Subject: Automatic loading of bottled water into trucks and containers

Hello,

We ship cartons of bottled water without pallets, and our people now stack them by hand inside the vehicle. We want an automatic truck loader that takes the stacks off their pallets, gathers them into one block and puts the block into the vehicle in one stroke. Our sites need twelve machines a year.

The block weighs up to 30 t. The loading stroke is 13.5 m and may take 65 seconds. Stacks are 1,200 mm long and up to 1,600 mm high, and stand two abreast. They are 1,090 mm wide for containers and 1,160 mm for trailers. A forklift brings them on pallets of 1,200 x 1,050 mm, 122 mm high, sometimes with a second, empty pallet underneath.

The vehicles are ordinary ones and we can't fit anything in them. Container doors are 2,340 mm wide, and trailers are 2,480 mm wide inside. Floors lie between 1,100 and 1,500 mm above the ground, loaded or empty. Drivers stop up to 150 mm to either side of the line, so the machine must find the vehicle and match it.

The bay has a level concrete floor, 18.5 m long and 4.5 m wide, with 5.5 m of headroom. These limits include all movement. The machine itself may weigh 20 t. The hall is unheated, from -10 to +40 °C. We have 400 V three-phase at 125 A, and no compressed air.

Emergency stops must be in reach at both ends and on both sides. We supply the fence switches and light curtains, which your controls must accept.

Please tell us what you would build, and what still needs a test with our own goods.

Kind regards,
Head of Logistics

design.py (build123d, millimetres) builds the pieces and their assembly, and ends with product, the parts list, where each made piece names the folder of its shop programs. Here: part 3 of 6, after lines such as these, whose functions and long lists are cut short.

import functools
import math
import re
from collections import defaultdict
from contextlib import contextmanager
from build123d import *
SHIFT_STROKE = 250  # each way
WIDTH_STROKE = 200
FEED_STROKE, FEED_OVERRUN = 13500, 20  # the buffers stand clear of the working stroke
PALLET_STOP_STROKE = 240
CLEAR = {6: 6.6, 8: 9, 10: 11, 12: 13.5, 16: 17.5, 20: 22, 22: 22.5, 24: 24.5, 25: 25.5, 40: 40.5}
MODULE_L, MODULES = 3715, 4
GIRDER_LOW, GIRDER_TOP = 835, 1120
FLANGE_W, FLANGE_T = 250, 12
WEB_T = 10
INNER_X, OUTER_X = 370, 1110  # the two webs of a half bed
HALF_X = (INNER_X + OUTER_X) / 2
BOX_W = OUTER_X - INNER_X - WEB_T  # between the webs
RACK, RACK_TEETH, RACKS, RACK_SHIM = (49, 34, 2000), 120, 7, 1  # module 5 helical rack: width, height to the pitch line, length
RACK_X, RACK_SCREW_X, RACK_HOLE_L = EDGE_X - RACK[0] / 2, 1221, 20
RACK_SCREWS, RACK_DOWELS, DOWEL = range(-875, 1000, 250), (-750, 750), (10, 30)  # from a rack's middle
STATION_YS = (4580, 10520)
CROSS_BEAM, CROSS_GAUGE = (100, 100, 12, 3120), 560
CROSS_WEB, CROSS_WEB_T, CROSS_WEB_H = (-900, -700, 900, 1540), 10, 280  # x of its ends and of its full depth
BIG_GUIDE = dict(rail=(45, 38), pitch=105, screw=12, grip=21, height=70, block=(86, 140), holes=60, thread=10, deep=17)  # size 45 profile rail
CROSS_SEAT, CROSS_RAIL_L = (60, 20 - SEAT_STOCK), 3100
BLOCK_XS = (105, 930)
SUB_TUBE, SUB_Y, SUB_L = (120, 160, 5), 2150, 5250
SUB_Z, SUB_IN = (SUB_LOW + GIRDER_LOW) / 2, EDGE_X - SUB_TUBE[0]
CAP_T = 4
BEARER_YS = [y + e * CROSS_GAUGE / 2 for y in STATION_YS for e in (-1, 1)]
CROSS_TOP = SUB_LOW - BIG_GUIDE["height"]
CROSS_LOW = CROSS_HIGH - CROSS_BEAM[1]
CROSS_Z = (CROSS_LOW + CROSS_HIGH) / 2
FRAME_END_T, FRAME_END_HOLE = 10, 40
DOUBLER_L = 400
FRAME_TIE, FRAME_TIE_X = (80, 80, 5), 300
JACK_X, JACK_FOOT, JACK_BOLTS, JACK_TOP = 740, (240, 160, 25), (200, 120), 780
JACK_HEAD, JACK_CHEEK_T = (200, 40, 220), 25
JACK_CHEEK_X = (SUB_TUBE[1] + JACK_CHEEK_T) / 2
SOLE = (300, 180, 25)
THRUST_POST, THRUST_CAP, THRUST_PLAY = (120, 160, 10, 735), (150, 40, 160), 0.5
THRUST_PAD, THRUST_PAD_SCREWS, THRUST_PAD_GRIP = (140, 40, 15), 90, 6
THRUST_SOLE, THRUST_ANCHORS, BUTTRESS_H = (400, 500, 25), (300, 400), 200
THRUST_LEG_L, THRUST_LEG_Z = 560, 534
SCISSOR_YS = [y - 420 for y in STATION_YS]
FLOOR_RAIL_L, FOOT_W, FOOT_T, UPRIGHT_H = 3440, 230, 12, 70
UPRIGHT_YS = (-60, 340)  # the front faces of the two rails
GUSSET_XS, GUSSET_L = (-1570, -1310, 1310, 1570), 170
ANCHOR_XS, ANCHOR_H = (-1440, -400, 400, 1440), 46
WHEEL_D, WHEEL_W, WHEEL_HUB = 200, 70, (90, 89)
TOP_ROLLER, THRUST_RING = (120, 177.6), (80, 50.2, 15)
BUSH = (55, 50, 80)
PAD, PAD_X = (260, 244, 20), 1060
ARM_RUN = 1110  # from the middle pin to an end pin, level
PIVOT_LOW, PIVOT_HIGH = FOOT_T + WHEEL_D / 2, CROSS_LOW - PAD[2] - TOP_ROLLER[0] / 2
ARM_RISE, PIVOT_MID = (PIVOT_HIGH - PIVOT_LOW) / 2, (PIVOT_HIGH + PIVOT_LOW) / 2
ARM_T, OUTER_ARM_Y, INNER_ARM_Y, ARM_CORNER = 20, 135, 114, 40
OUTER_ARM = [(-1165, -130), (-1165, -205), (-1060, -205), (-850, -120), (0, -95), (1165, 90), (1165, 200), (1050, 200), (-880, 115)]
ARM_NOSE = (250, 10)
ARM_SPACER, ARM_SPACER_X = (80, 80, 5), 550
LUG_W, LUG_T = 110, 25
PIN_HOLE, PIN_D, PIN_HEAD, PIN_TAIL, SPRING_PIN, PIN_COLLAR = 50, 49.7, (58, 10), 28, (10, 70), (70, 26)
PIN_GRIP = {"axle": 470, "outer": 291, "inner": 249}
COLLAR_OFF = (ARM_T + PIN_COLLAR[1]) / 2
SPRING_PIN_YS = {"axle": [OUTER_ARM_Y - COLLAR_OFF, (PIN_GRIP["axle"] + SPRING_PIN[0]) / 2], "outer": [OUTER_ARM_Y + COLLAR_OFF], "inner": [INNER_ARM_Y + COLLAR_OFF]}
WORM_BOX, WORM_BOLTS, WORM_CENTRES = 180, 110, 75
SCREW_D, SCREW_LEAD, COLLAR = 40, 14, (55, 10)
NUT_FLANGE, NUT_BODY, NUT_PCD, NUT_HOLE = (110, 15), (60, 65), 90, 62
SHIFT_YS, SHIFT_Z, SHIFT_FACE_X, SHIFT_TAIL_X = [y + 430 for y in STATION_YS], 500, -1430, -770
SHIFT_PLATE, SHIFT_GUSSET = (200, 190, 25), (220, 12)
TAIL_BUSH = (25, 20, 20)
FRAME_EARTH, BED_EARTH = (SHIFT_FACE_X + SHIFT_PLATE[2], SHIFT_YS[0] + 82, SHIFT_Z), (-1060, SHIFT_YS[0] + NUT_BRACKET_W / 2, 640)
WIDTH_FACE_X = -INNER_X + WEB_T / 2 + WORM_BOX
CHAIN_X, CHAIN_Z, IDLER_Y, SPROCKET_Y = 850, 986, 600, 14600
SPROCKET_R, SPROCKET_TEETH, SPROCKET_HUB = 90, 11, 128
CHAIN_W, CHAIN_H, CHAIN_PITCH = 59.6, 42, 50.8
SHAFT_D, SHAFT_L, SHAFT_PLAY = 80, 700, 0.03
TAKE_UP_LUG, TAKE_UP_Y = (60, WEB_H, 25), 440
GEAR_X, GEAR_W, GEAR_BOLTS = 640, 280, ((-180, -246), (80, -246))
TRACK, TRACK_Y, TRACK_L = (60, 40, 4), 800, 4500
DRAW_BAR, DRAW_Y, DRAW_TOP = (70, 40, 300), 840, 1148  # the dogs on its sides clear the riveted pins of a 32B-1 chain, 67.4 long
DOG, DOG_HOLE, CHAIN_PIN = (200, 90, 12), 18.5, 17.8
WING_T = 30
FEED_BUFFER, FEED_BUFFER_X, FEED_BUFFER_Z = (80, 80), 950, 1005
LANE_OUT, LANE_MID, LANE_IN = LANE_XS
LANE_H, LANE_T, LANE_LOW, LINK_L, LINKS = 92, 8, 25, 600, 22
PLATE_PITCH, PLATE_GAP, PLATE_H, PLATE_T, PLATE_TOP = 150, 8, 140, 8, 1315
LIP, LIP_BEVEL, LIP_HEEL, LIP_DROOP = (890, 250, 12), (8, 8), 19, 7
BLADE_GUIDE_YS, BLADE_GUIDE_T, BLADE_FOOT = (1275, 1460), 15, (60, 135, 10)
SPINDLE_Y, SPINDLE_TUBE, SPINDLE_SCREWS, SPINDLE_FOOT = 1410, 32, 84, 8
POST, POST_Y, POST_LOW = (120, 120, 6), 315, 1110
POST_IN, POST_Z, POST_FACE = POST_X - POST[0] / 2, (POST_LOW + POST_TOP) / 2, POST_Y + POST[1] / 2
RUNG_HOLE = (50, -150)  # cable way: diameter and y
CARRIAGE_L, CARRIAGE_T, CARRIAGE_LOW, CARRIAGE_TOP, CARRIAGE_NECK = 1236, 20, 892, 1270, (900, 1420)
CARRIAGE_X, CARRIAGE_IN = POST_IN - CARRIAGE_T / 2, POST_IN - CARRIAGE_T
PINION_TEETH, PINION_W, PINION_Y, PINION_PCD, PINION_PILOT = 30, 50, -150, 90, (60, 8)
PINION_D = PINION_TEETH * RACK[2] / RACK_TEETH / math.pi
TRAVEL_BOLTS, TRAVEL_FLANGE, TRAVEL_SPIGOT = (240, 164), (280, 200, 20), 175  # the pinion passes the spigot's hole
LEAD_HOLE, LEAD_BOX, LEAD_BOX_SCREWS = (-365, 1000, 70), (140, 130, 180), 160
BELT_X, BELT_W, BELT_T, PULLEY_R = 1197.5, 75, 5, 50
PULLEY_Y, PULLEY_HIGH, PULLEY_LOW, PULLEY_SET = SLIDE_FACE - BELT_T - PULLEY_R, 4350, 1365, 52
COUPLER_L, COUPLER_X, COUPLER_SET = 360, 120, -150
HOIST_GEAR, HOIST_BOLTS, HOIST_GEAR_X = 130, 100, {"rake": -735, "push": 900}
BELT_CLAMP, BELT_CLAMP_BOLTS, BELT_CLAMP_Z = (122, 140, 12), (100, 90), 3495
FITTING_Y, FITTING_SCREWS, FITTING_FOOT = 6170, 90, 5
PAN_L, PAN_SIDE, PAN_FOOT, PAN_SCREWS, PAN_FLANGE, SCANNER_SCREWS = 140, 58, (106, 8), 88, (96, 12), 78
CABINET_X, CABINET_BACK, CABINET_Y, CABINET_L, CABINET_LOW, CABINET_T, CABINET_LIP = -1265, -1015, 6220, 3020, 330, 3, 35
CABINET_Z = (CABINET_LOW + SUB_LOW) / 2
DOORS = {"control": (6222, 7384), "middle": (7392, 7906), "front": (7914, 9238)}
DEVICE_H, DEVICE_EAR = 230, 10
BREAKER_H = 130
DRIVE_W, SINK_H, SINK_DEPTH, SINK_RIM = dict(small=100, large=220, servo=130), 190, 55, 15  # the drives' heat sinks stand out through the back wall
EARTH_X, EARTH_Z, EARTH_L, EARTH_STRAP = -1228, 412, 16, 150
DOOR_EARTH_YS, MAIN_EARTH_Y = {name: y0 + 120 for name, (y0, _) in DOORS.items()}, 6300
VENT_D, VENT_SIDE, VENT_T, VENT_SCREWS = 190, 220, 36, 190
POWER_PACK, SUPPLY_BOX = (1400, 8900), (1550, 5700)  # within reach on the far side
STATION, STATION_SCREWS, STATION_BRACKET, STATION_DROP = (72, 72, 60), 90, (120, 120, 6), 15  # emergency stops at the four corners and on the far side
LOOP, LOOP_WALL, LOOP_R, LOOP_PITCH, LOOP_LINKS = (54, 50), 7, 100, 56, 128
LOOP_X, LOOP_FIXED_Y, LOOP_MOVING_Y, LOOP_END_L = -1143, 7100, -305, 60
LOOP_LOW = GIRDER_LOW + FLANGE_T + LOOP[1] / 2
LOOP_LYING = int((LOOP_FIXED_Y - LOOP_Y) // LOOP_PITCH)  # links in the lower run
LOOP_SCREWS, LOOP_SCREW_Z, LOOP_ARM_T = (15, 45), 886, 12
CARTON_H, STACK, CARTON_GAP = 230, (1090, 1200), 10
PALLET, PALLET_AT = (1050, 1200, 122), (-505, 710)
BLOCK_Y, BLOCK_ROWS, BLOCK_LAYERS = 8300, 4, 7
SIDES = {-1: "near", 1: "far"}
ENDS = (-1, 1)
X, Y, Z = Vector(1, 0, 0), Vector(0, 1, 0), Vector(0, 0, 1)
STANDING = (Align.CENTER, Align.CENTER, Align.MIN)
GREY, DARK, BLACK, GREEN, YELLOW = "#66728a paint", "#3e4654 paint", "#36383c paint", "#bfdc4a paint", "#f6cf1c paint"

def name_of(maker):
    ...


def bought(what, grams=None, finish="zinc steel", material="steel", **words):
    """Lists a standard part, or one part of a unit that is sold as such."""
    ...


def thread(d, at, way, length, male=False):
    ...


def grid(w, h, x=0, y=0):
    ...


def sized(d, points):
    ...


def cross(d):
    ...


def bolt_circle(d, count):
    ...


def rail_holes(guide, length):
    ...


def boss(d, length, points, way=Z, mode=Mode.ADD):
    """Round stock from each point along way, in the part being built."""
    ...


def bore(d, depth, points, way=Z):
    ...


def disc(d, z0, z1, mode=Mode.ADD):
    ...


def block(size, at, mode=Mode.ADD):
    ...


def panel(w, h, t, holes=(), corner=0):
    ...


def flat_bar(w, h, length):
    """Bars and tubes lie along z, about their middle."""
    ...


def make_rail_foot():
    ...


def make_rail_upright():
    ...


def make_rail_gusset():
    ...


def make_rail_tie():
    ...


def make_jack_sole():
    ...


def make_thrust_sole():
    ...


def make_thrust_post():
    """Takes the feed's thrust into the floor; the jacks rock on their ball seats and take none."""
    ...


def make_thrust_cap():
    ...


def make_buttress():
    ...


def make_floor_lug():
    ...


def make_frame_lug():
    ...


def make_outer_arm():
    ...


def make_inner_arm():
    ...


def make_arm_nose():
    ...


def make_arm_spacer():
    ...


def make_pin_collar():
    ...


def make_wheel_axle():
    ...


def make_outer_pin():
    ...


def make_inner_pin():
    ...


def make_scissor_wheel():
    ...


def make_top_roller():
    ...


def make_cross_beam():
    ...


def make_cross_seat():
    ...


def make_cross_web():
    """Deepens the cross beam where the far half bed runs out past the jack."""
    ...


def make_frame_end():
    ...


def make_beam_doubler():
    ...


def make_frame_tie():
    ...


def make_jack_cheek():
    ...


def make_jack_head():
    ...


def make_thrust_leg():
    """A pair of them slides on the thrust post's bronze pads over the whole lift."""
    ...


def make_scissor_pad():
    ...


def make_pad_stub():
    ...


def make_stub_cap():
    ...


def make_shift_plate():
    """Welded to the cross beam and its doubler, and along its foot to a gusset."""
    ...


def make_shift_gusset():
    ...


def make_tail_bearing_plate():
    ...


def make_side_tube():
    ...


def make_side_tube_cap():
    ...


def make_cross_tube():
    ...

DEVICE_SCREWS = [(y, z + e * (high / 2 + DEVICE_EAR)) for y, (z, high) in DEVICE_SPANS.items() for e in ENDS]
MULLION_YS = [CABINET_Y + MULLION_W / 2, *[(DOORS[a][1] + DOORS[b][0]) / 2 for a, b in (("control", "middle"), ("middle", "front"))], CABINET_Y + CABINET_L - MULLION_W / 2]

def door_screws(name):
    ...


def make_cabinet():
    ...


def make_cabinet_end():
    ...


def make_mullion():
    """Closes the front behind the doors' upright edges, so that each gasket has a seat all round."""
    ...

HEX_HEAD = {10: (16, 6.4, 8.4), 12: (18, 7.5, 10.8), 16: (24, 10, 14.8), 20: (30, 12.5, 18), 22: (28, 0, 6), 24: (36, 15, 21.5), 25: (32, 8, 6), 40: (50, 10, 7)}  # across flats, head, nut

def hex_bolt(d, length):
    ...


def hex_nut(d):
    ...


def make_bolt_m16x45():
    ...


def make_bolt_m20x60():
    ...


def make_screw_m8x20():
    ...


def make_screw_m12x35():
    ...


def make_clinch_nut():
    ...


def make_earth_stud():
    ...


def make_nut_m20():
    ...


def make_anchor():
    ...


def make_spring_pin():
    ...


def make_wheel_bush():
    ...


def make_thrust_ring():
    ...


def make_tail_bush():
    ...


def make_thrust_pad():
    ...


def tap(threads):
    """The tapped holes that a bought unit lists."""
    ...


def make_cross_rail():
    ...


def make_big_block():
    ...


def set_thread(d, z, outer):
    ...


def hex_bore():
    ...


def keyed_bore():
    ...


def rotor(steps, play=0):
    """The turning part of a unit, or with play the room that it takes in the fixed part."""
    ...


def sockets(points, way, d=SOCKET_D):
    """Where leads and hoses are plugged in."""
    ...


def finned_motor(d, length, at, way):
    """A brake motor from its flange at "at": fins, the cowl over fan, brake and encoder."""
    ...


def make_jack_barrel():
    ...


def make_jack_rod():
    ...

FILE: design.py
@bought("hydraulic power pack 400 V 9.2 kW, 30 l/min at 160 bar, 80 l tank, relief and directional valves, four-way flow divider", 220000, DARK)
def make_power_pack():
    with BuildPart() as part:
        block((480, 800, 240), (0, 0, 160))
        for e in ENDS:
            block((560, 60, 40), (0, e * 330, 20))
        block((200, 260, 40), (0, 130, 295))
        add(finned_motor(260, 440, (0, -60, 420), Y))
        boss(150, 140, [(0, -60, 420)], -Y)  # pump
        block((300, 140, 140), (0, -300, 350))  # valves and flow divider
        sockets([(70 * k - 105, -370, 350) for k in range(4)], -Y, 50)
        sockets([(-150, -300, 350)], -X)
        sockets([(0, 380, 420)], Y)
    return part.part


SHIFT_UNIT = "worm gearbox lead screw actuator Tr40 x 14, 30:1, brake motor 400 V 1.5 kW, absolute encoder, stroke 500"
WIDTH_UNIT = "worm gearbox lead screw actuator Tr40 x 14, 30:1, brake motor 400 V 0.75 kW, absolute encoder, stroke 200"
WORM_THREADS = [thread(10, (x, y, z), way, 20) for z, way in ((0, -Z), (-WORM_BOX, Z)) for x, y in grid(WORM_BOLTS, WORM_BOLTS)]
WORM_WHEEL = [(SCREW_D, -150, 0), (110, -110, -70)]
SHIFT_NUT_Z, WIDTH_NUT_Z = -SUB_IN - SHIFT_FACE_X, INNER_X - WEB_T / 2 - WIDTH_FACE_X  # from the gearbox's face to the nut's seat


def worm_case(motor_d, motor_l):
    """The screw leaves the face z = 0; the motor lies along x."""
    with BuildPart() as part:
        with BuildSketch(Plane.XY.offset(-WORM_BOX / 2)):
            RectangleRounded(WORM_BOX, WORM_BOX, 30)
        extrude(amount=WORM_BOX / 3, both=True)
        with BuildSketch(Plane.XY.offset(-WORM_BOX / 2)):
            RectangleRounded(WORM_BOLTS + 30, WORM_BOLTS + 30, 15)
        extrude(amount=WORM_BOX / 2, both=True)
        boss(90, WORM_BOX + 20, [(10 - WORM_BOX / 2, WORM_CENTRES, -WORM_BOX / 2)], X)
        add(finned_motor(motor_d, motor_l, (WORM_BOX / 2 + 30, WORM_CENTRES, -WORM_BOX / 2), X))
        sockets([(WORM_BOX / 2 + 30 + motor_l, WORM_CENTRES, -WORM_BOX / 2)], X)
        disc(70, -WORM_BOX, 12 - WORM_BOX, Mode.SUBTRACT)
        rotor(WORM_WHEEL, 0.05)
        tap(WORM_THREADS)
    return part.part


def lead_screw(seat_from, seat_to, tail=0):
    """With its worm wheel, and a collar at each end of the nut's travel."""
    z0, z1 = seat_from - NUT_FLANGE[1], seat_to + NUT_BODY[1]
    with BuildPart() as part:
        rotor([*WORM_WHEEL, (SCREW_D, 0, z1), (COLLAR[0], z0 - COLLAR[1], z0), (COLLAR[0], z1, z1 + COLLAR[1])])
        if tail:
            disc(TAIL_BUSH[1] - 0.06, z1, tail)
    return part.part


@bought(SHIFT_UNIT, 31000, "aluminium", "aluminium", threads=WORM_THREADS)
def make_shift_gearmotor():
    return worm_case(175, 330)


@bought(SHIFT_UNIT, 9500, "bright steel")
def make_shift_screw():
    return lead_screw(SHIFT_NUT_Z - SHIFT_STROKE, SHIFT_NUT_Z + SHIFT_STROKE, SHIFT_TAIL_X - SHIFT_FACE_X + TAIL_BUSH[2])


@bought(SHIFT_UNIT, 1900, "bronze", "bronze")
def make_shift_nut():
    with BuildPart() as part:
        rotor([(NUT_FLANGE[0], -NUT_FLANGE[1], 0), (NUT_BODY[0], 0, NUT_BODY[1])])
        Hole(SCREW_D / 2 + 0.1)
        bore(CLEAR[10], NUT_FLANGE[1], [(x, y, 0) for x, y in cross(NUT_PCD)], -Z)
    return part.part


@bought(WIDTH_UNIT, 24000, "aluminium", "aluminium", threads=WORM_THREADS)
def make_width_gearmotor():
    return worm_case(155, 290)


@bought(WIDTH_UNIT, 11000, "bright steel")
def make_width_screw():
    return lead_screw(WIDTH_NUT_Z, WIDTH_NUT_Z + WIDTH_STROKE)


@bought(WIDTH_UNIT, 1900, "bronze", "bronze")
def make_width_nut():
    return make_shift_nut()


FEED_UNIT = "helical-bevel gear motor 400 V 11 kW, 55:1, 3700 N m, hollow shaft 80, spring brake, multi-turn encoder"
FEED_THREADS = [thread(16, (x, y, e * GEAR_W / 2), Z * -e, 28) for e in ENDS for x, y in GEAR_BOLTS]
FEED_OUTPUT = [(120, -GEAR_W / 2, GEAR_W / 2), (210, -35, 35)]


@bought(FEED_UNIT, 235000, "#4a5f78 paint", "cast iron", threads=FEED_THREADS)
def make_feed_gearmotor():
    with BuildPart() as part:
        with BuildSketch():
            with Locations((-55, -86)):
                RectangleRounded(410, 408, 60)
        extrude(amount=GEAR_W / 2, both=True)
        add(finned_motor(300, 760, (-260, -75, 0), -X))
        block((180, 100, 180), (-480, -240, 0))  # terminal box
        sockets([(-570, -260, 0)], -X)
        rotor(FEED_OUTPUT, 0.05)
        tap(FEED_THREADS)
    return part.part


@bought(FEED_UNIT, 26000, "bright steel")
def make_feed_output():
    with BuildPart() as part:
        rotor(FEED_OUTPUT)
        keyed_bore()
    return part.part


HUB_R, TOOTH_R, TOOTH_W = SPROCKET_R - CHAIN_H / 2, SPROCKET_R + 11, 29


def sprocket_wheel():
    with BuildPart() as part:
        with BuildSketch():
            Circle(TOOTH_R)
            with PolarLocations(SPROCKET_R + 10, SPROCKET_TEETH):
                SlotCenterToCenter(20, 30, mode=Mode.SUBTRACT)
        extrude(amount=TOOTH_W / 2, both=True)
        Cylinder(HUB_R, SPROCKET_HUB)
    return part.part


SPROCKET_SET, IDLER_SET = 48, 80
IDLER_SLEEVE = [(104, -95, 95), (128, -95, -SPROCKET_HUB / 2 - 0.05), (128, SPROCKET_HUB / 2 + 0.05, 95)]


@bought("sprocket 32B-1, 11 hardened teeth, bore 80, keyway 22", 11800, "blackened steel", threads=set_thread(10, SPROCKET_SET, HUB_R))
def make_drive_sprocket():
    with BuildPart() as part:
        add(sprocket_wheel())
        keyed_bore()
        tap(set_thread(10, SPROCKET_SET, HUB_R))
    return part.part


CHAIN_IDLER = "idler sprocket 32B-1, 11 teeth, on a sealed needle bearing, bore 80"


@bought(CHAIN_IDLER, 8400, "blackened steel")
def make_idler_sprocket():
    with BuildPart() as part:
        add(sprocket_wheel())
        Hole(IDLER_SLEEVE[0][0] / 2 + 0.05)
    return part.part


@bought(CHAIN_IDLER, 7200, "bright steel", threads=set_thread(10, IDLER_SET, 64))
def make_idler_sleeve():
    with BuildPart() as part:
        rotor(IDLER_SLEEVE)
        Hole(SHAFT_D / 2 + 0.15)
        tap(set_thread(10, IDLER_SET, 64))
    return part.part


def band(span, inner, outer, width):
    """A closed loop round two wheels that lie along x."""
    with BuildPart() as part:
        with BuildSketch():
            SlotCenterToCenter(span, 2 * outer)
            SlotCenterToCenter(span, 2 * inner, mode=Mode.SUBTRACT)
        extrude(amount=width / 2, both=True)
    return part.part


@bought("roller chain 32B-1, 562 pitches, with connecting link", 285000, "blackened steel")
def make_feed_chain():
    span = SPROCKET_Y - IDLER_Y
    with BuildPart() as part:  # the links are drawn as a band, grooved for the teeth and slotted for the dog pins
        add(band(span, HUB_R, HUB_R + CHAIN_H, CHAIN_W))
        add(band(span, HUB_R - 1, TOOTH_R + 1, TOOTH_W + 2), mode=Mode.SUBTRACT)
        block((span - 2 * HUB_R, DOG_HOLE + 0.4, CHAIN_W), (0, SPROCKET_R, 0), Mode.SUBTRACT)
    return part.part


TRAVEL_UNIT = "servo motor 400 V 7.5 kW with right-angle planetary gearbox 50:1, flange output, brake, multi-turn encoder"
PINION_FACE = RACK_X + PINION_W / 2 - POST_IN
TRAVEL_OUTPUT = [(120, PINION_FACE, 80), (140, 35, 65)]
PINION_THREADS = [thread(12, (x, y, PINION_FACE), Z, 20) for x, y in bolt_circle(PINION_PCD, 8)]
PINION_GRIP = 20
RACK_SET = "hardened helical rack and pinion set, module 5, pinion of 30 teeth, racks of 120 teeth tapped from the back"


def servo_body(side, length, at, way):
    with BuildPart() as part:
        with BuildSketch(Plane(at, x_dir=Z if way.Z == 0 else X, z_dir=way)) as sketch:
            Rectangle(side, side)
            chamfer(sketch.vertices(), side / 8)
        extrude(amount=length)
    return part.part


@bought(TRAVEL_UNIT, 85000, "black paint")
def make_travel_servo():
    with BuildPart() as part:
        Box(*TRAVEL_FLANGE, align=STANDING)
        disc(TRAVEL_SPIGOT - 0.04, -12, 0)
        chamfer(part.edges().sort_by(Axis.Z)[0], 1)
        block((200, 200, 186), (0, 0, 93))
        boss(130, 150, [(100, 0, 93)], X)
        add(servo_body(180, 380, (250, 0, 93), X))
        sockets([(630, 0, 93)], X)
        rotor(TRAVEL_OUTPUT, 0.05)
        bore(CLEAR[12], TRAVEL_FLANGE[2], [(x, y, 0) for x, y in grid(*TRAVEL_BOLTS)])
    return part.part


@bought(TRAVEL_UNIT, 11000, "bright steel", threads=PINION_THREADS)
def make_travel_output():
    with BuildPart() as part:
        rotor([*TRAVEL_OUTPUT, (PINION_PILOT[0] - 0.03, PINION_FACE - PINION_PILOT[1], PINION_FACE)])
        chamfer(part.edges().sort_by(Axis.Z)[0], 1)
        tap(PINION_THREADS)
    return part.part


@bought(RACK_SET, 6200, "blackened steel")
def make_pinion():
    with BuildPart() as part:  # rack and pinion are drawn to their pitch lines
        disc(PINION_D - 0.2, PINION_FACE - PINION_W, PINION_FACE)
        Hole(PINION_PILOT[0] / 2)
        bore(CLEAR[12], PINION_W, [(x, y, PINION_FACE) for x, y in bolt_circle(PINION_PCD, 8)], -Z)
        bore(20, PINION_W, [(x, y, PINION_FACE - PINION_GRIP) for x, y in bolt_circle(PINION_PCD, 8)], -Z)
    return part.part


RACK_THREADS = [thread(10, (RACK_SCREW_X - RACK_X, RACK[1] / 2, z), -Y, RACK_HOLE_L) for z in RACK_SCREWS]


@bought(RACK_SET, 26000, "blackened steel", threads=RACK_THREADS)
def make_rack():
    with BuildPart() as part:
        add(flat_bar(*RACK))
        tap(RACK_THREADS)
        bore(DOWEL[0], RACK_HOLE_L, [(RACK_SCREW_X - RACK_X, RACK[1] / 2, z) for z in RACK_DOWELS], -Y)
    return part.part


LOOP_FLOOR = 4


@bought("energy chain 54 x 50, inside 40 x 35, bend radius 100, 128 links of 56, with its fixed end bracket", 10500, "black plastic", "PA6")
def make_energy_chain():
    """Its lower run, from the fixed end; the bend and the upper run roll with the portal, and are among the cables"""
    (w, h), links = LOOP, LOOP_LYING
    cheek = WEB_T / 2 + OUTER_X + LOOP_X
    with BuildPart() as part:
        with BuildSketch():
            Rectangle(w, h)
            Rectangle(w - 2 * LOOP_WALL, h - 2 * LOOP_FLOOR, mode=Mode.SUBTRACT)
        extrude(amount=links * LOOP_PITCH)
        with Locations(*[(0, 0, (k + 0.5) * LOOP_PITCH) for k in range(links)]):
            Box(w - 2 * LOOP_WALL, h, 0.7 * LOOP_PITCH, mode=Mode.SUBTRACT)
        block((w, LOOP_FLOOR, LOOP_END_L), (0, (LOOP_FLOOR - h) / 2, -LOOP_END_L / 2))
        block((LOOP_WALL + 1, h, LOOP_END_L), (-cheek - (LOOP_WALL + 1) / 2, 0, -LOOP_END_L / 2))
        bore(CLEAR[6], w, [(0, LOOP_SCREW_Z - LOOP_LOW, -y) for y in LOOP_SCREWS], X)
    return part.part


@bought("end bracket with strain relief for an energy chain 54 x 50", 120, "black plastic", "PA6")
def make_chain_end():
    with BuildPart() as part:
        Box(LOOP[0], LOOP_END_L, LOOP[1], align=STANDING)
        block((LOOP[0] - 2 * LOOP_WALL, LOOP_END_L, LOOP[1]), (0, 0, LOOP_FLOOR + LOOP[1] / 2), Mode.SUBTRACT)
        bore(CLEAR[6], LOOP_FLOOR, [(0, y - LOOP_END_L / 2, 0) for y in LOOP_SCREWS])
    return part.part


HOIST_UNIT = "servo motor 400 V 2.3 kW with right-angle planetary gearbox 30:1, hexagon hollow shaft, brake, multi-turn encoder"
HOIST_THREADS = [thread(8, (x, y, e * HOIST_GEAR / 2), Z * -e, 22) for e in ENDS for x, y in grid(HOIST_BOLTS, HOIST_BOLTS)]
HOIST_OUTPUT = [(56, 1 - HOIST_GEAR / 2, HOIST_GEAR / 2 - 1), (100, -15, 15)]


@bought(HOIST_UNIT, 30000, "black paint", threads=HOIST_THREADS)
def make_hoist_servo():
    with BuildPart() as part:
        Box(HOIST_GEAR, HOIST_GEAR, HOIST_GEAR)
        boss(116, 280, [(0, 0, 0)], -Y)
        boss(128, 20, [(0, -180, 0)], -Y)
        add(servo_body(HOIST_GEAR - 2, 260, (0, -280, 0), -Y))
        block((36, 70, 36), (0, -470, HOIST_GEAR / 2 + 15))
        sockets([(0, -435, 82)], Y)
        rotor([*HOIST_OUTPUT, (HOIST_OUTPUT[0][0], -HOIST_GEAR, HOIST_GEAR)], 0.05)
        tap(HOIST_THREADS)
    return part.part


@bought(HOIST_UNIT, 2900, "bright steel")
def make_hoist_output():
    with BuildPart() as part:
        rotor(HOIST_OUTPUT)
        hex_bore()
    return part.part


PULLEY_HALF = BELT_W / 2 + 3
PULLEY = [(2 * PULLEY_R, -PULLEY_HALF, PULLEY_HALF), (2 * PULLEY_R + 8, -PULLEY_HALF, 2 - PULLEY_HALF), (2 * PULLEY_R + 8, PULLEY_HALF - 2, PULLEY_HALF)]
BELT_IDLER, IDLER_OFF = "timing belt idler pulley AT10, 32 teeth, sealed ball bearings on a lockable tensioning eccentric, stud M20", CARRIAGE_IN - BELT_X

@bought("timing pulley AT10, 32 teeth, for a 75 belt, hexagon bore 30", 1700, "aluminium", "aluminium", threads=set_thread(8, PULLEY_SET, 30))
def make_drive_pulley():
    with BuildPart() as part:  # the teeth of pulleys and belts are left off
        rotor([*PULLEY, (60, 0, PULLEY_SET + 11)])
        hex_bore()
        tap(set_thread(8, PULLEY_SET, 30))
    return part.part


@bought(BELT_IDLER, 1700, "aluminium", "aluminium")
def make_idler_pulley():
    with BuildPart() as part:
        rotor(PULLEY)
        Hole(15.05)
    return part.part


@bought(BELT_IDLER, 680, "bright steel", threads=[thread(20, (0, 0, IDLER_OFF), Z, CARRIAGE_T, True)])
def make_idler_stud():
    with BuildPart() as part:
        rotor([(45, -PULLEY_HALF - 4, -PULLEY_HALF - 0.05), (30, -PULLEY_HALF - 1, IDLER_OFF), (45, PULLEY_HALF + 0.05, IDLER_OFF), (20, IDLER_OFF, IDLER_OFF + CARRIAGE_T)])
    return part.part


@bought("timing belt AT10, 75 wide, polyurethane with steel cords, open length 6290", 2700, "white plastic", "rubber", flexible=True)
def make_hoist_belt():
    return band(PULLEY_HIGH - PULLEY_LOW, PULLEY_R, PULLEY_R + BELT_T, BELT_W)  # its ends meet under the clamp plate; drawn closed


BELT_THREADS = [thread(8, (x, y, -BELT_CLAMP[2] / 2), Z, BELT_CLAMP[2]) for x, y in grid(*BELT_CLAMP_BOLTS)]


@bought("toothed clamp plate AT10 for a 75 belt, 14 teeth, tapped M8", 540, "aluminium", "aluminium", threads=BELT_THREADS)
def make_belt_clamp():
    return panel(*BELT_CLAMP, sized(8, grid(*BELT_CLAMP_BOLTS)), 3)


@bought("sliding drive sleeve, hexagon bore 30, 360 long", 3300, "blackened steel", threads=set_thread(8, COUPLER_SET, 25))
def make_shaft_sleeve():
    with BuildPart() as part:
        Cylinder(25, COUPLER_L)
        hex_bore()
        tap(set_thread(8, COUPLER_SET, 25))
    return part.part


STOP_UNIT = "worm screw jack actuator 24 V 60 W, 600 N, 40 mm/s, travelling spindle, stroke 240, self-locking, bus driver and encoder"
STOP_BOX, STOP_MOTOR, STOP_COLLAR = 60, (55, 130), 20
SPINDLE_END = -STOP_BOX - PALLET_STOP_STROKE - 2
SPINDLE_THREAD = [thread(8, (0, 0, SPINDLE_END), Z, 14)]


@bought(STOP_UNIT, 2400, "aluminium", "aluminium")
def make_stop_gearmotor():
    """Its flange bears on z = 0, and the spindle's cover tube stands above it."""
    d, length = STOP_MOTOR
    with BuildPart() as part:
        block((STOP_BOX, STOP_BOX, STOP_BOX), (0, 0, -STOP_BOX / 2))
        block((SPINDLE_SCREWS + 20, STOP_BOX, SPINDLE_FOOT), (0, 0, -SPINDLE_FOOT / 2))
        disc(SPINDLE_TUBE, 0, PALLET_STOP_STROKE + STOP_COLLAR + 5)
        boss(d, length, [(0, STOP_BOX / 2, -STOP_BOX / 2)], Y)
        sockets([(0, STOP_BOX / 2 + length, -STOP_BOX / 2)], Y)
        sockets([(0, length, -STOP_BOX + 8)], -Z)
        disc(26, 0, PALLET_STOP_STROKE + STOP_COLLAR, Mode.SUBTRACT)
        disc(16.1, -STOP_BOX, 0, Mode.SUBTRACT)
        bore(CLEAR[6], SPINDLE_FOOT, [(e * SPINDLE_SCREWS / 2, 0, 0) for e in ENDS], -Z)
    return part.part


@bought(STOP_UNIT, 520, "bright steel", threads=SPINDLE_THREAD)
def make_stop_spindle():
    with BuildPart() as part:
        rotor([(16, SPINDLE_END, 0), (25, 0, STOP_COLLAR)])
        tap(SPINDLE_THREAD)
    return part.part


PAN_UNIT = "servo motor 24 V 200 W with built-in driver, planetary gearbox 20:1, brake, absolute encoder"
PAN_END = PAN_FOOT[1] + 1 + PAN_FLANGE[1]
PAN_OUTPUT = [(25, -30, PAN_END), (44, -20, -5)]
SCANNER_THREADS = [thread(6, (e * SCANNER_SCREWS / 2, 0, PAN_END), -Z, PAN_FLANGE[1]) for e in ENDS]


@bought(PAN_UNIT, 1900, "black paint")
def make_detector_servo():
    with BuildPart() as part:
        add(servo_body(PAN_SIDE, PAN_L, (0, 0, 0), -Z))
        Box(PAN_FOOT[0], *PAN_FOOT, align=STANDING)
        sockets([(0, 0, -PAN_L)], -Z)
        rotor(PAN_OUTPUT, 0.05)
        bore(CLEAR[6], PAN_FOOT[1], [(x, y, 0) for x, y in grid(PAN_SCREWS, PAN_SCREWS)])
    return part.part


@bought(PAN_UNIT, 600, "blackened steel", threads=SCANNER_THREADS)
def make_detector_output():
    with BuildPart() as part:
        rotor([*PAN_OUTPUT, (PAN_FLANGE[0], PAN_END - PAN_FLANGE[1], PAN_END)])
        tap(SCANNER_THREADS)
    return part.part


# ================================================================ Bought: sensors and controls
def footed(size, screws, foot):
    """A case on z = 0 with a foot for two screws along y."""
    with BuildPart() as part:
        block(size, (0, 0, size[2] / 2))
        chamfer(part.edges().group_by(Axis.Z)[-1], 3)
        block((size[0], screws + 18, foot), (0, 0, foot / 2))
        bore(CLEAR[6], foot, [(0, e * screws / 2, 0) for e in ENDS])
    return part.part


@bought("2D laser scanner 24 V 8 W, 20 m, upright fan, Ethernet", 450, "black plastic", "aluminium")
def make_scanner():
    with BuildPart() as part:
        add(footed((60, 60, 85), SCANNER_SCREWS, FITTING_FOOT))
        boss(54, 28, [(30, 0, 50)], X)  # optics
    return part.part


@bought("bus coupler box 24 V 2 W with sensor sockets", 420, "aluminium", "aluminium")
def make_sensor_box():
    return footed((70, 70, 110), FITTING_SCREWS, FITTING_FOOT)


@bought("photoelectric sensor 24 V 1 W", 110, "#2f86e0 plastic", "ABS")
def make_load_sensor():
    return footed((40, 64, 50), FITTING_SCREWS, FITTING_FOOT)


DEVICE_FOOT = 4


def device(width, depth, high=DEVICE_H):
    with BuildPart() as part:
        add(footed((width, high, depth), high + 2 * DEVICE_EAR, DEVICE_FOOT))
        block((0.6 * width, 50, 4), (0, high / 5, depth), Mode.SUBTRACT)  # display
        block((0.8 * width, 24, 24), (0, 30 - high / 2, depth))  # plug-in terminals
    return part.part


def drive_device(name, depth):
    """For push-through mounting: its heat sink, which has a fan of its own, lies behind its foot, and a gasket under the foot seals the window."""
    width = DRIVE_W[name] - 2 * SINK_RIM
    fins = width // 20 + 1
    with BuildPart() as part:
        add(device(DRIVE_W[name], depth))
        with Locations((0, 0, -SINK_DEPTH / 2)), GridLocations((width - 4) / (fins - 1), 0, fins, 1):
            Box(4, SINK_H, SINK_DEPTH)
    return part.part


@bought("fuse distribution block 400 V 125 A with a set of gG fuses, 10 to 40 A, for each of eleven drives", 3000, "grey plastic", "ABS")
def make_fuse_block():
    return device(150, 135)


@bought("main circuit breaker 400 V 125 A with earth terminal and a fused 6 A tap", 2200, "grey plastic", "ABS")
def make_breaker():
    return device(105, 100, BREAKER_H)


@bought("safety contactor 400 V 115 A, coil 24 V", 2400, "grey plastic", "ABS")
def make_contactor():
    return device(90, 140)


@bought("power supply 400 V to 24 V 40 A with electronically fused outputs", 2500, "aluminium", "aluminium")
def make_power_supply():
    return device(110, 150)


@bought("motion PLC 24 V with EtherCAT and 32 inputs and outputs", 1400, "dark grey plastic", "ABS")
def make_controller():
    return device(200, 100)


@bought("two-channel safety controller 24 V", 600, "yellow plastic", "ABS")
def make_safety_controller():
    return device(90, 115)


@bought("servo drive 400 V 26 A, 65 A peak, safe torque off, brake output and resistor, sealed push-through heat sink", 5500, "black plastic", "aluminium")
def make_servo_drive():
    return drive_device("servo", 135)


@bought("positioning inverter 400 V 2.2 kW, encoder input, safe torque off, brake output, sealed push-through heat sink", 2200, "dark grey plastic", "aluminium")
def make_small_inverter():
    return drive_device("small", 135)


@bought("positioning inverter 400 V 11 kW, encoder input, safe torque off, safe limited position, brake output and resistor, sealed push-through heat sink", 6500, "dark grey plastic", "aluminium")
def make_large_inverter():
    return drive_device("large", 135)


VENT_THREADS = [thread(6, (x, y, 0), Z, 16) for x, y in grid(VENT_SCREWS, VENT_SCREWS)]


def louvre(hub=0):
    with BuildPart() as part:
        Box(VENT_SIDE, VENT_SIDE, VENT_T, align=STANDING)
        Hole(VENT_D / 2)
        with Locations((0, 0, VENT_T - 2)), GridLocations(0, 12, 1, 15):
            Box(VENT_SIDE, 2, 4)
        if hub:
            disc(hub, 4, VENT_T - 2)
            with PolarLocations(0.3 * VENT_D, 7), Locations((0, 0, VENT_T / 2 - 2)):
                Box(0.32 * VENT_D, 28, 2, rotation=(35, 0, 0))
        tap(VENT_THREADS)
    return part.part


@bought("filter fan 24 V 12 W, 230 m3/h", 1000, "dark grey plastic", "ABS", threads=VENT_THREADS)
def make_filter_fan():
    return louvre(64)


@bought("outlet filter 220 x 220", 600, "dark grey plastic", "ABS", threads=VENT_THREADS)
def make_outlet_filter():
    return louvre()


def gland(d, cable_d):
    across, high, _ = HEX_HEAD[d]
    with BuildPart() as part:
        disc(across - 2, 0, d)
        fillet(part.edges().sort_by(Axis.Z)[-1], 5)
        add(hex_bolt(d, high + 3))
        Hole(cable_d / 2)
    return part.part


@bought("cable gland M25 x 1.5, for 9 to 17", 20, "black plastic", "PA6", threads=[thread(25, (0, 0, 0), -Z, 11, True)])
def make_gland_m25():
    return gland(25, 17)


@bought("cable gland M40 x 1.5, for 19 to 29", 65, "black plastic", "PA6", threads=[thread(40, (0, 0, 0), -Z, 13, True)])
def make_gland_m40():
    return gland(40, 29)


@bought("lock nut M25 x 1.5", 3, "black plastic", "PA6", threads=[thread(25, (0, 0, 0), Z, 6)])
def make_lock_nut_m25():
    return hex_nut(25)


@bought("lock nut M40 x 1.5", 7, "black plastic", "PA6", threads=[thread(40, (0, 0, 0), Z, 7)])
def make_lock_nut_m40():
    return hex_nut(40)


@bought("flanged cable bush 45 x 50 x 120", 55, "black plastic", "PA6")
def make_cable_bush():
    with BuildPart() as part:
        rotor([(RUNG_HOLE[0] - 0.4, -POST[1], 0), (RUNG_HOLE[0] + 8, 0, 3)])
        Hole(22.5)
    return part.part


@bought("junction box 400 V with terminals and keyed sockets", 1800, "aluminium", "aluminium")
def make_carriage_box():
    with BuildPart() as part:
        add(footed(LEAD_BOX, LEAD_BOX_SCREWS, FITTING_FOOT))
        sockets([(0, 0, 0)], -Z, 50)
        sockets([(-20, LEAD_BOX[1] / 2, 152)], Y, 46)
        sockets([(45, LEAD_BOX[1] / 2, 152)], Y)
    return part.part


@bought("floor connection box 400 V 125 A with lockable isolator, mains, network and guard sockets", 9000, DARK)
def make_supply_box():
    with BuildPart() as part:
        add(footed((300, 300, 200), 330, FITTING_FOOT))
        block((20, 90, 30), (0, 0, 215))  # the isolator's handle
        sockets([(-80, 150, 100)], Y, 46)
        sockets([(20, 150, 100), (80, 150, 100)], Y)
    return part.part


PANEL_THREAD = [thread(22, (0, 0, 0), -Z, 20, True)]


def panel_device(head, high):
    with BuildPart() as part:
        disc(head, 8, high)
        fillet(part.edges().sort_by(Axis.Z)[-1], head / 6)
        disc(30, 0, 8)
        disc(22, -20, 0)
        disc(19, -45, 0)  # contacts
    return part.part


@bought("emergency stop button 22 mm, 60 mm head, twist release, 2 NC", 90, "red plastic", "ABS", threads=PANEL_THREAD)
def make_stop_button():
    return panel_device(60, 38)


@bought("emergency stop station 24 V, 40 mm head, twist release, 2 NC, in a sealed box with two sockets", 260, "red plastic", "ABS")
def make_stop_station():
    with BuildPart() as part:
        add(footed(STATION, STATION_SCREWS, FITTING_FOOT))
        rotor([(28, STATION[2], STATION[2] + 20), (40, STATION[2] + 20, STATION[2] + 35)])
        fillet(part.edges().sort_by(Axis.Z)[-1], 7)
        sockets([(STATION[0] / 2, e * 16, STATION[2] / 2) for e in ENDS], X, 20)
    return part.part


@bought("pilot lamp 22 mm, 24 V", 25, "white plastic", "ABS", threads=PANEL_THREAD)
def make_pilot_lamp():
    return panel_device(28, 22)


@bought("push button 22 mm, 1 NC", 40, "red plastic", "ABS", threads=PANEL_THREAD)
def make_halt_button():
    return panel_device(28, 18)


@bought("push button 22 mm, 1 NO", 40, "green plastic", "ABS", threads=PANEL_THREAD)
def make_start_button():
    return panel_device(28, 18)


@bought("key selector switch 22 mm", 70, "black plastic", "ABS", threads=PANEL_THREAD)
def make_key_switch():
    return panel_device(34, 30)


@bought("panel nut M22 x 1.5", 5, "black plastic", "PA6", threads=[thread(22, (0, 0, 0), Z, 6)])
def make_panel_nut():
    return hex_nut(22)


# ================================================================ The load
def carton_stack(layers):
    """Interlocked layers of twelve cartons."""
    with BuildPart() as part:
        Box(STACK[0] - 50, STACK[1] - 50, layers * CARTON_H - 30, align=STANDING)
        for k in range(layers):
            across, along = (4, 3) if k % 2 else (3, 4)
            with BuildSketch(Plane.XY.offset(k * CARTON_H)):
                with GridLocations(STACK[0] / across, STACK[1] / along, across, along):
                    Rectangle(STACK[0] / across - CARTON_GAP, STACK[1] / along - CARTON_GAP)
            extrude(amount=CARTON_H - CARTON_GAP)
    return part.part


@bought("stack of 84 cartons of bottled water", 1130000, "#dcebe0 paint", "card", prop=True)
def make_tall_stack():
    return carton_stack(BLOCK_LAYERS)


@bought("stack of 36 cartons of bottled water", 485000, "#dcebe0 paint", "card", prop=True)
def make_low_stack():
    return carton_stack(3)


@bought("wooden pallet 1200 x 1050", 24000, "pine", "pine", prop=True)
def make_pallet():
    (w, length, high), board, foot = PALLET, 18, 140
    with BuildPart() as part:
        block((w, length, board), (0, 0, high - board / 2))
        with GridLocations((w - foot) / 2, (length - foot) / 2, 3, 3):
            Box(foot, foot, high, align=STANDING)
        with GridLocations((w - foot) / 2, 0, 3, 1):
            Box(foot, length, board, align=STANDING)
    return part.part


@bought("painted wooden pallet 1200 x 1050", 24000, YELLOW, "pine", prop=True)
def make_yellow_pallet():
    return make_pallet()


# ================================================================ Placing: each copy with its body, its joins and its step
# Welds are MAG: butt welds where members meet end to end, fillet welds elsewhere. The 2 mm covers and the earth studs are TIG welded.
PLACES, BODIES, ROOMS, JOINS, STEPS = defaultdict(list), defaultdict(list, floor=[]), {}, [], [[]]


def frame(at, x_dir, y_dir):
    return Plane(at, x_dir=x_dir, z_dir=x_dir.cross(y_dir))


def along_x(x, y, z, way=1):
    return frame((x, y, z), Y * way, Z)


def along_y(x, y, z, way=1):
    return frame((x, y, z), X * way, Z)


def level(x, y, z):
    return frame((x, y, z), X, Y)


@functools.cache
def box_of(maker):
    box = maker().bounding_box()
    return tuple(box.center()), tuple(box.size / 2)


def room(maker, place):
    middle, half = box_of(maker)
    rows = zip(place.origin, zip(place.x_dir, place.y_dir, place.z_dir))
    return [(o + sum(a * m for a, m in zip(row, middle)), sum(abs(a) * h for a, h in zip(row, half))) for o, row in rows]


def meet(a, b):
    """Whether two copies lie against each other over more than an edge."""
    shared = sorted(h + k - abs(m - n) for (m, h), (n, k) in zip(ROOMS[a], ROOMS[b]))
    return shared[0] > -0.1 and shared[1] > 1


def copies(maker, body):
    return [c for c in BODIES[body] if c.rpartition("-")[0] == name_of(maker)]


def enter(maker, body, place):
    PLACES[maker].append(place)
    copy = f"{name_of(maker)}-{len(PLACES[maker])}"
    BODIES[body].append(copy)
    ROOMS[copy] = room(maker, place)
    return copy


def step(names, way):
    """way: from the place outward, one move or several."""
    if isinstance(way, str):
        STEPS[-1].append({"put": names, "in_place": way})
    elif isinstance(way, list):
        STEPS[-1].append({"put": names, "path": [list(move) for move in way]})
    else:
        STEPS[-1].append({"put": names, "from": list(way.normalized()), "travel": way.length})


def join(copy, body, **joins):
    """weld=, press=, clamp=, glue= or rests= name the pieces that a copy is joined to where it meets them."""
    for kind, others in joins.items():
        JOINS.extend([copy, c, kind] for other in others for c in copies(other, body) if c != copy and meet(copy, c))


def fit(maker, body, places, way=Z * 300, **joins):
    """Copies of one piece."""
    batches = []
    for place in places if isinstance(places, list) else [places]:
        copy = enter(maker, body, place)
        join(copy, body, **joins)
        if batches and not any(meet(copy, c) for c in batches[-1]):
            batches[-1].append(copy)
        else:
            batches.append([copy])
    for batch in batches:
        step(batch, way)


def fit_unit(place, way, *parts):
    """The parts of one bought unit, each (piece, body) or (piece, body, place)."""
    step([enter(*[*part, place][:3]) for part in parts], way)


def screw(maker, body, points, head, *way_out):
    """Screws that bear at the points and come from the side of their heads; those in steel are set with thread locker."""
    back = head * (2 * box_of(maker)[1][2] + 2)
    fit(maker, body, [Plane(p, z_dir=head) for p in points], [back, *way_out] if way_out else back)


@contextmanager
def group(name, way):
    """What is built aside, and then put in as one."""
    STEPS.append([])
    yield
    steps = STEPS.pop()
    STEPS[-1].extend(s for s in steps if "group" in s)
    STEPS[-1].append({"group": name, "steps": [s for s in steps if "group" not in s]})
    step(["@" + name], way)


def fit_pin(kind, body, x, y, z, way=1):
    maker, grip = {"axle": make_wheel_axle, "outer": make_outer_pin, "inner": make_inner_pin}[kind], PIN_GRIP[kind]
    fit(maker, body, along_y(x, y + way * grip / 2, z, way), Y * way * (grip + 2 * PIN_TAIL))
    fit(make_spring_pin, body, [along_x(x, y - way * v, z) for v in SPRING_PIN_YS[kind]], X * -200, press=[maker])


def fit_floor_rails(k, y):
    with group(f"floor rails {k}", Z * 300):
        near, far = (y + v for v in UPRIGHT_YS)
        fit(make_rail_foot, "floor", level(0, near - FOOT_W / 2, FOOT_T / 2))
        fit(make_rail_tie, "floor", [level(x, (near + far - FOOT_W) / 2, FOOT_T / 2) for x in (ANCHOR_XS[0], 0, ARM_RUN, ANCHOR_XS[-1])], weld=[make_rail_foot])
        fit(make_rail_foot, "floor", level(0, far - FOOT_W / 2, FOOT_T / 2), weld=[make_rail_tie])
        fit(make_floor_lug, "floor", [along_y(ARM_RUN, y + e * (INNER_ARM_Y - (ARM_T + LUG_T + 1) / 2), PIVOT_LOW) for e in ENDS], weld=[make_rail_foot, make_rail_tie])
        fit(make_jack_sole, "floor", [level(s * JACK_X, far + SOLE[1] / 2, SOLE[2] / 2) for s in SIDES], weld=[make_rail_foot])
        fit(make_rail_upright, "floor", [along_y(0, v - FOOT_T / 2, FOOT_T) for v in (near, far)], weld=[make_rail_foot])
        fit(make_rail_gusset, "floor", [along_x(x, v - FOOT_T, FOOT_T) for v in (near, far) for x in GUSSET_XS], weld=[make_rail_foot, make_rail_upright])
        post_y, sole_y, z = far + THRUST_POST[1] / 2, far + THRUST_SOLE[1] / 2, THRUST_SOLE[2]
        fit(make_thrust_sole, "floor", level(0, sole_y, z / 2), weld=[make_rail_foot])
        fit(make_thrust_post, "floor", level(0, post_y, z + THRUST_POST[3] / 2), weld=[make_thrust_sole])
        fit(make_buttress, "floor", [along_x(e * (THRUST_POST[0] + FOOT_T) / 2, far, z) for e in ENDS], weld=[make_thrust_sole, make_thrust_post])
        cap_z = z + THRUST_POST[3] + THRUST_CAP[1] / 2
        fit(make_thrust_cap, "floor", along_y(0, post_y, cap_z), weld=[make_thrust_post])
        for e in ENDS:
            fit(make_thrust_pad, "floor", along_y(0, post_y + e * THRUST_CAP[2] / 2, cap_z, -e), Y * e * 100)
            screw(make_screw_m8x20, "floor", [(k * THRUST_PAD_SCREWS / 2, post_y + e * (THRUST_CAP[2] / 2 + THRUST_PAD_GRIP), cap_z) for k in ENDS], Y * e)
    anchors = [(x, v - FOOT_W / 2, FOOT_T) for v in (near, far) for x in ANCHOR_XS] + [(u, v, z) for u, v in grid(*THRUST_ANCHORS, y=sole_y)]
    fit(make_anchor, "floor", [level(u, v, ANCHOR_H / 2) for u, v, _ in anchors])
    fit(make_nut_m20, "floor", [level(*p) for p in anchors])


def fit_scissor(k, y):
    outer, inner = f"outer arm {k}", f"inner arm {k}"
    start = Vector(OUTER_ARM[0][0], y, PIVOT_MID + OUTER_ARM[0][1])
    slope = (Vector(OUTER_ARM[-1][0], y, PIVOT_MID + OUTER_ARM[-1][1]) - start).normalized()
    with group(outer, Z * 500):
        fit(make_outer_arm, outer, along_y(0, y - OUTER_ARM_Y, PIVOT_MID))
        fit(make_pin_collar, outer, along_y(-ARM_RUN, y - OUTER_ARM_Y + COLLAR_OFF, PIVOT_LOW), Y * 100, weld=[make_outer_arm])
        fit(make_arm_nose, outer, frame(start + slope * (ARM_NOSE[0] / 2 + ARM_T), slope, Y).offset(-ARM_NOSE[1] / 2), Y * 300, weld=[make_outer_arm])
        fit(make_outer_arm, outer, along_y(0, y + OUTER_ARM_Y, PIVOT_MID), Y * 300, weld=[make_arm_nose])
        fit(make_pin_collar, outer, [along_y(x, y + OUTER_ARM_Y + COLLAR_OFF, z) for x, z in ((0, PIVOT_MID), (ARM_RUN, PIVOT_HIGH))], Y * 100, weld=[make_outer_arm])
    for e in ENDS:
        with group(f"wheel {k} {SIDES[e]}", Z * 500):
            place = along_y(-ARM_RUN, y + e * (PIN_GRIP["axle"] - WHEEL_HUB[1] - 1) / 2, PIVOT_LOW)
            fit(make_scissor_wheel, outer, place)
            fit(make_wheel_bush, outer, place, Y * -100, press=[make_scissor_wheel])
    fit_pin("axle", outer, -ARM_RUN, y, PIVOT_LOW)
    with group(inner, [X * 105, Z * 500]):
        fit(make_inner_arm, inner, along_y(0, y - INNER_ARM_Y, PIVOT_MID))
        fit(make_pin_collar, inner, [along_y(e * ARM_RUN, y - INNER_ARM_Y - COLLAR_OFF, PIVOT_MID - e * ARM_RISE) for e in ENDS], Y * -100, weld=[make_inner_arm])
        fit(make_arm_spacer, inner, [along_y(e * ARM_SPACER_X, y, PIVOT_MID - e * ARM_SPACER_X * ARM_RISE / ARM_RUN) for e in ENDS], Y * 300, weld=[make_inner_arm])
        fit(make_inner_arm, inner, along_y(0, y + INNER_ARM_Y, PIVOT_MID), Y * 300, weld=[make_arm_spacer])
    fit_pin("inner", inner, ARM_RUN, y, PIVOT_LOW)
    fit_pin("outer", outer, 0, y, PIVOT_MID, -1)
    with group(f"top roller {k}", Z * 300):
        fit(make_top_roller, inner, along_y(-ARM_RUN, y, PIVOT_HIGH))
        for e in ENDS:
            fit(make_wheel_bush, inner, along_y(-ARM_RUN, y + e * (TOP_ROLLER[1] - BUSH[2]) / 2, PIVOT_HIGH), Y * e * 100, press=[make_top_roller])
    fit(make_thrust_ring, inner, [along_y(-ARM_RUN, y + e * (TOP_ROLLER[1] + THRUST_RING[2]) / 2, PIVOT_HIGH) for e in ENDS])
    fit_pin("inner", inner, -ARM_RUN, y, PIVOT_HIGH)


def fit_lift():
    body, jacks = "lift frame", [(s * JACK_X, y) for y in STATION_YS for s in SIDES]
    for x, y in jacks:
        fit_unit(level(x, y, SOLE[2]), Z * 500, (make_jack_barrel, "floor"), (make_jack_rod, body))
    screw(make_bolt_m16x45, "floor", [(u, v, SOLE[2] + JACK_FOOT[2]) for x, y in jacks for u, v in grid(*JACK_BOLTS, x, y)], Z)
    fit(make_power_pack, "floor", level(*POWER_PACK, 0))
    fit(make_supply_box, "floor", level(*SUPPLY_BOX, 0))
    with group(body, Z * 600):
        beam, web = [make_cross_beam], (CROSS_GAUGE - CROSS_BEAM[0] - CROSS_WEB_T) / 2
        for k, y in enumerate(STATION_YS):
            fit(make_cross_beam, body, along_x(0, y - CROSS_GAUGE / 2, CROSS_Z), weld=[make_frame_tie])
            fit(make_cross_web, body, along_y(0, y - web, 0), weld=beam)
            fit(make_jack_cheek, body, [along_x(x + e * JACK_CHEEK_X, y, 0) for x in (-JACK_X, 0, JACK_X) for e in ENDS], weld=[make_cross_web])
            fit(make_cross_web, body, along_y(0, y + web, 0), weld=[make_jack_cheek])
            fit(make_cross_beam, body, along_x(0, y + CROSS_GAUGE / 2, CROSS_Z), weld=[make_cross_web])
            if not k:
                fit(make_frame_tie, body, [along_y(s * FRAME_TIE_X, sum(STATION_YS) / 2, CROSS_Z) for s in SIDES], weld=beam)
        fit(make_cross_seat, body, [along_x(0, y, CROSS_TOP - CROSS_SEAT[1] / 2) for y in BEARER_YS], weld=beam)
        fit(make_jack_head, body, [along_x(x, y, JACK_TOP + JACK_HEAD[1] / 2) for x, y in jacks], weld=[make_jack_cheek])
        legs = [frame((0, y + e * ((THRUST_CAP[2] + SUB_TUBE[0]) / 2 + THRUST_PAD[2] + THRUST_PLAY), THRUST_LEG_Z), Y, -X) for y in STATION_YS for e in ENDS]
        fit(make_thrust_leg, body, legs, Z * 600, weld=[make_jack_cheek])
        for e in ENDS:
            fit(make_side_tube_cap, body, [leg.offset(e * (THRUST_LEG_L + CAP_T) / 2) for leg in legs], Z * e * 300, weld=[make_thrust_leg])
        fit(make_frame_end, body, [along_x(s * (CROSS_BEAM[3] + FRAME_END_T) / 2, y, (CROSS_LOW + CROSS_TOP) / 2) for s in SIDES for y in STATION_YS], weld=beam)
        doublers = [(y - (SUB_TUBE[0] - CROSS_BEAM[0]) / 2, CROSS_LOW - SUB_TUBE[1] / 2) for y in BEARER_YS[1::2]]
        fit(make_beam_doubler, body, [along_x((DOUBLER_L - CROSS_BEAM[3]) / 2, y, z) for y, z in doublers], Z * -300, weld=beam)
        caps = [along_x((DOUBLER_L - CROSS_BEAM[3] + e * (DOUBLER_L + CAP_T)) / 2, y, z) for y, z in doublers for e in ENDS]
        fit(make_side_tube_cap, body, caps, Z * -300, weld=[make_beam_doubler])
        stubs = [(y - PAD[1] / 2 + v - CROSS_BEAM[0] / 2) / 2 for y, v in zip(SCISSOR_YS, BEARER_YS[::2])]
        fit(make_pad_stub, body, [along_y(s * PAD_X, y, CROSS_Z) for s in SIDES for y in stubs], weld=beam)
        fit(make_stub_cap, body, [along_y(s * PAD_X, y - (PAD[1] + CAP_T) / 2, CROSS_Z) for s in SIDES for y in SCISSOR_YS], weld=[make_pad_stub])
        fit(make_scissor_pad, body, [level(s * PAD_X, y, CROSS_LOW - PAD[2] / 2) for s in SIDES for y in SCISSOR_YS], Z * -300, weld=[make_pad_stub, make_cross_beam])
        lugs = [frame((ARM_RUN, y + e * (OUTER_ARM_Y - (ARM_T + LUG_T + 1) / 2), PIVOT_HIGH), X, -Z) for e in ENDS for y in SCISSOR_YS]
        fit(make_frame_lug, body, lugs, Z * -300, weld=[make_scissor_pad])
        fit(make_shift_plate, body, [along_x(SHIFT_FACE_X + SHIFT_PLATE[2] / 2, y, SHIFT_Z) for y in SHIFT_YS], weld=[*beam, make_beam_doubler])
        gussets = [level(SHIFT_FACE_X + SHIFT_PLATE[2], y - SHIFT_PLATE[0] / 2, CROSS_LOW - SUB_TUBE[1] + 1.5 * SHIFT_GUSSET[1]) for y in SHIFT_YS]
        fit(make_shift_gusset, body, gussets, Z * -300, weld=[make_shift_plate, make_beam_doubler])
        fit(make_earth_stud, body, along_x(*FRAME_EARTH), X * 50, weld=[make_shift_plate])
        fit(make_tail_bearing_plate, body, [along_x(SHIFT_TAIL_X, y, SHIFT_Z) for y in SHIFT_YS], weld=beam)
        fit(make_tail_bush, body, [along_x(SHIFT_TAIL_X, y, SHIFT_Z) for y in SHIFT_YS], X * 50, press=[make_tail_bearing_plate])
    screw(make_bolt_m20x60, body, [(x, y, JACK_TOP + JACK_HEAD[1]) for x, y in jacks], Z)
    for k, y in enumerate(SCISSOR_YS, 1):
        fit_pin("outer", f"outer arm {k}", ARM_RUN, y, PIVOT_HIGH, -1)
    fit(make_cross_rail, body, [along_x(0, y, CROSS_TOP) for y in BEARER_YS])
    screw(make_screw_m12x35, body, [(x, y, CROSS_TOP + BIG_GUIDE["grip"]) for y in BEARER_YS for x in rail_holes(BIG_GUIDE, CROSS_RAIL_L)], Z)
    for s, side in SIDES.items():
        for x in BLOCK_XS:
            fit(make_big_block, f"{side} bed", [along_x(s * x, y, CROSS_TOP) for y in BEARER_YS], X * s * (CROSS_RAIL_L / 2 - x + 100))


MODULE_YS = [(k + 0.5) * MODULE_L for k in range(MODULES)]
TRACK_YS = [TRACK_Y + (k + 0.5) * TRACK_L for k in range(3)]
FEED_STOP_YS = {-1: DRAW_Y - WING_T - FEED_OVERRUN - FEED_BUFFER[1], 1: DRAW_Y + FEED_STROKE + FEED_OVERRUN + FEED_BUFFER[1]}
TAKE_UP_XS = [HALF_X + e * (BOX_W - TAKE_UP_LUG[0]) / 2 for e in ENDS]
SIDE_PLATE_X, SIDE_PLATE_Z = LANE_OUT + (LANE_T + PLATE_T) / 2, PLATE_TOP - PLATE_H / 2
BLADE_GUIDE_ZS = (GIRDER_LOW + FLANGE_T + BLADE_GUIDE_T / 2, GIRDER_TOP - FLANGE_T - BLADE_GUIDE_T / 2)
LIP_WAY = Y.rotate(Axis.X, -LIP_DROOP)


def weld_cabinet(body):
    with group("cabinet", Z * -400):
        fit(make_cabinet, body, along_y(0, CABINET_Y + CABINET_L / 2, 0), weld=[make_side_tube, make_cross_tube])
        for e in ENDS:
            nuts = [along_x(CABINET_X + CABINET_T, y, z) for name in DOORS for y, z in door_screws(name) if e * (z - CABINET_Z) > 0]
            fit(make_clinch_nut, body, nuts, [X * 20, Z * e * -100, X * -100], press=[make_cabinet])
        fit(make_clinch_nut, body, [along_x(CABINET_BACK, y, z) for y, z in DEVICE_SCREWS], X * 20, press=[make_cabinet])
        studs = [level(EARTH_X, y, CABINET_LOW + CABINET_T) for y in [MAIN_EARTH_Y, *[v + EARTH_STRAP for v in DOOR_EARTH_YS.values()]]]
        fit(make_earth_stud, body, studs, [Z * 100, X * -100], weld=[make_cabinet])
        fit(make_mullion, body, [along_x(CABINET_X + CABINET_T / 2, y, CABINET_Z) for y in MULLION_YS], X * -100, weld=[make_cabinet])
        ends = [along_y((CABINET_X + CABINET_BACK) / 2, CABINET_Y + (CABINET_L + e * (CABINET_L + CABINET_T)) / 2, CABINET_Z) for e in ENDS]
        fit(make_cabinet_end, body, ends, Z * -400, weld=[make_cabinet, make_mullion])
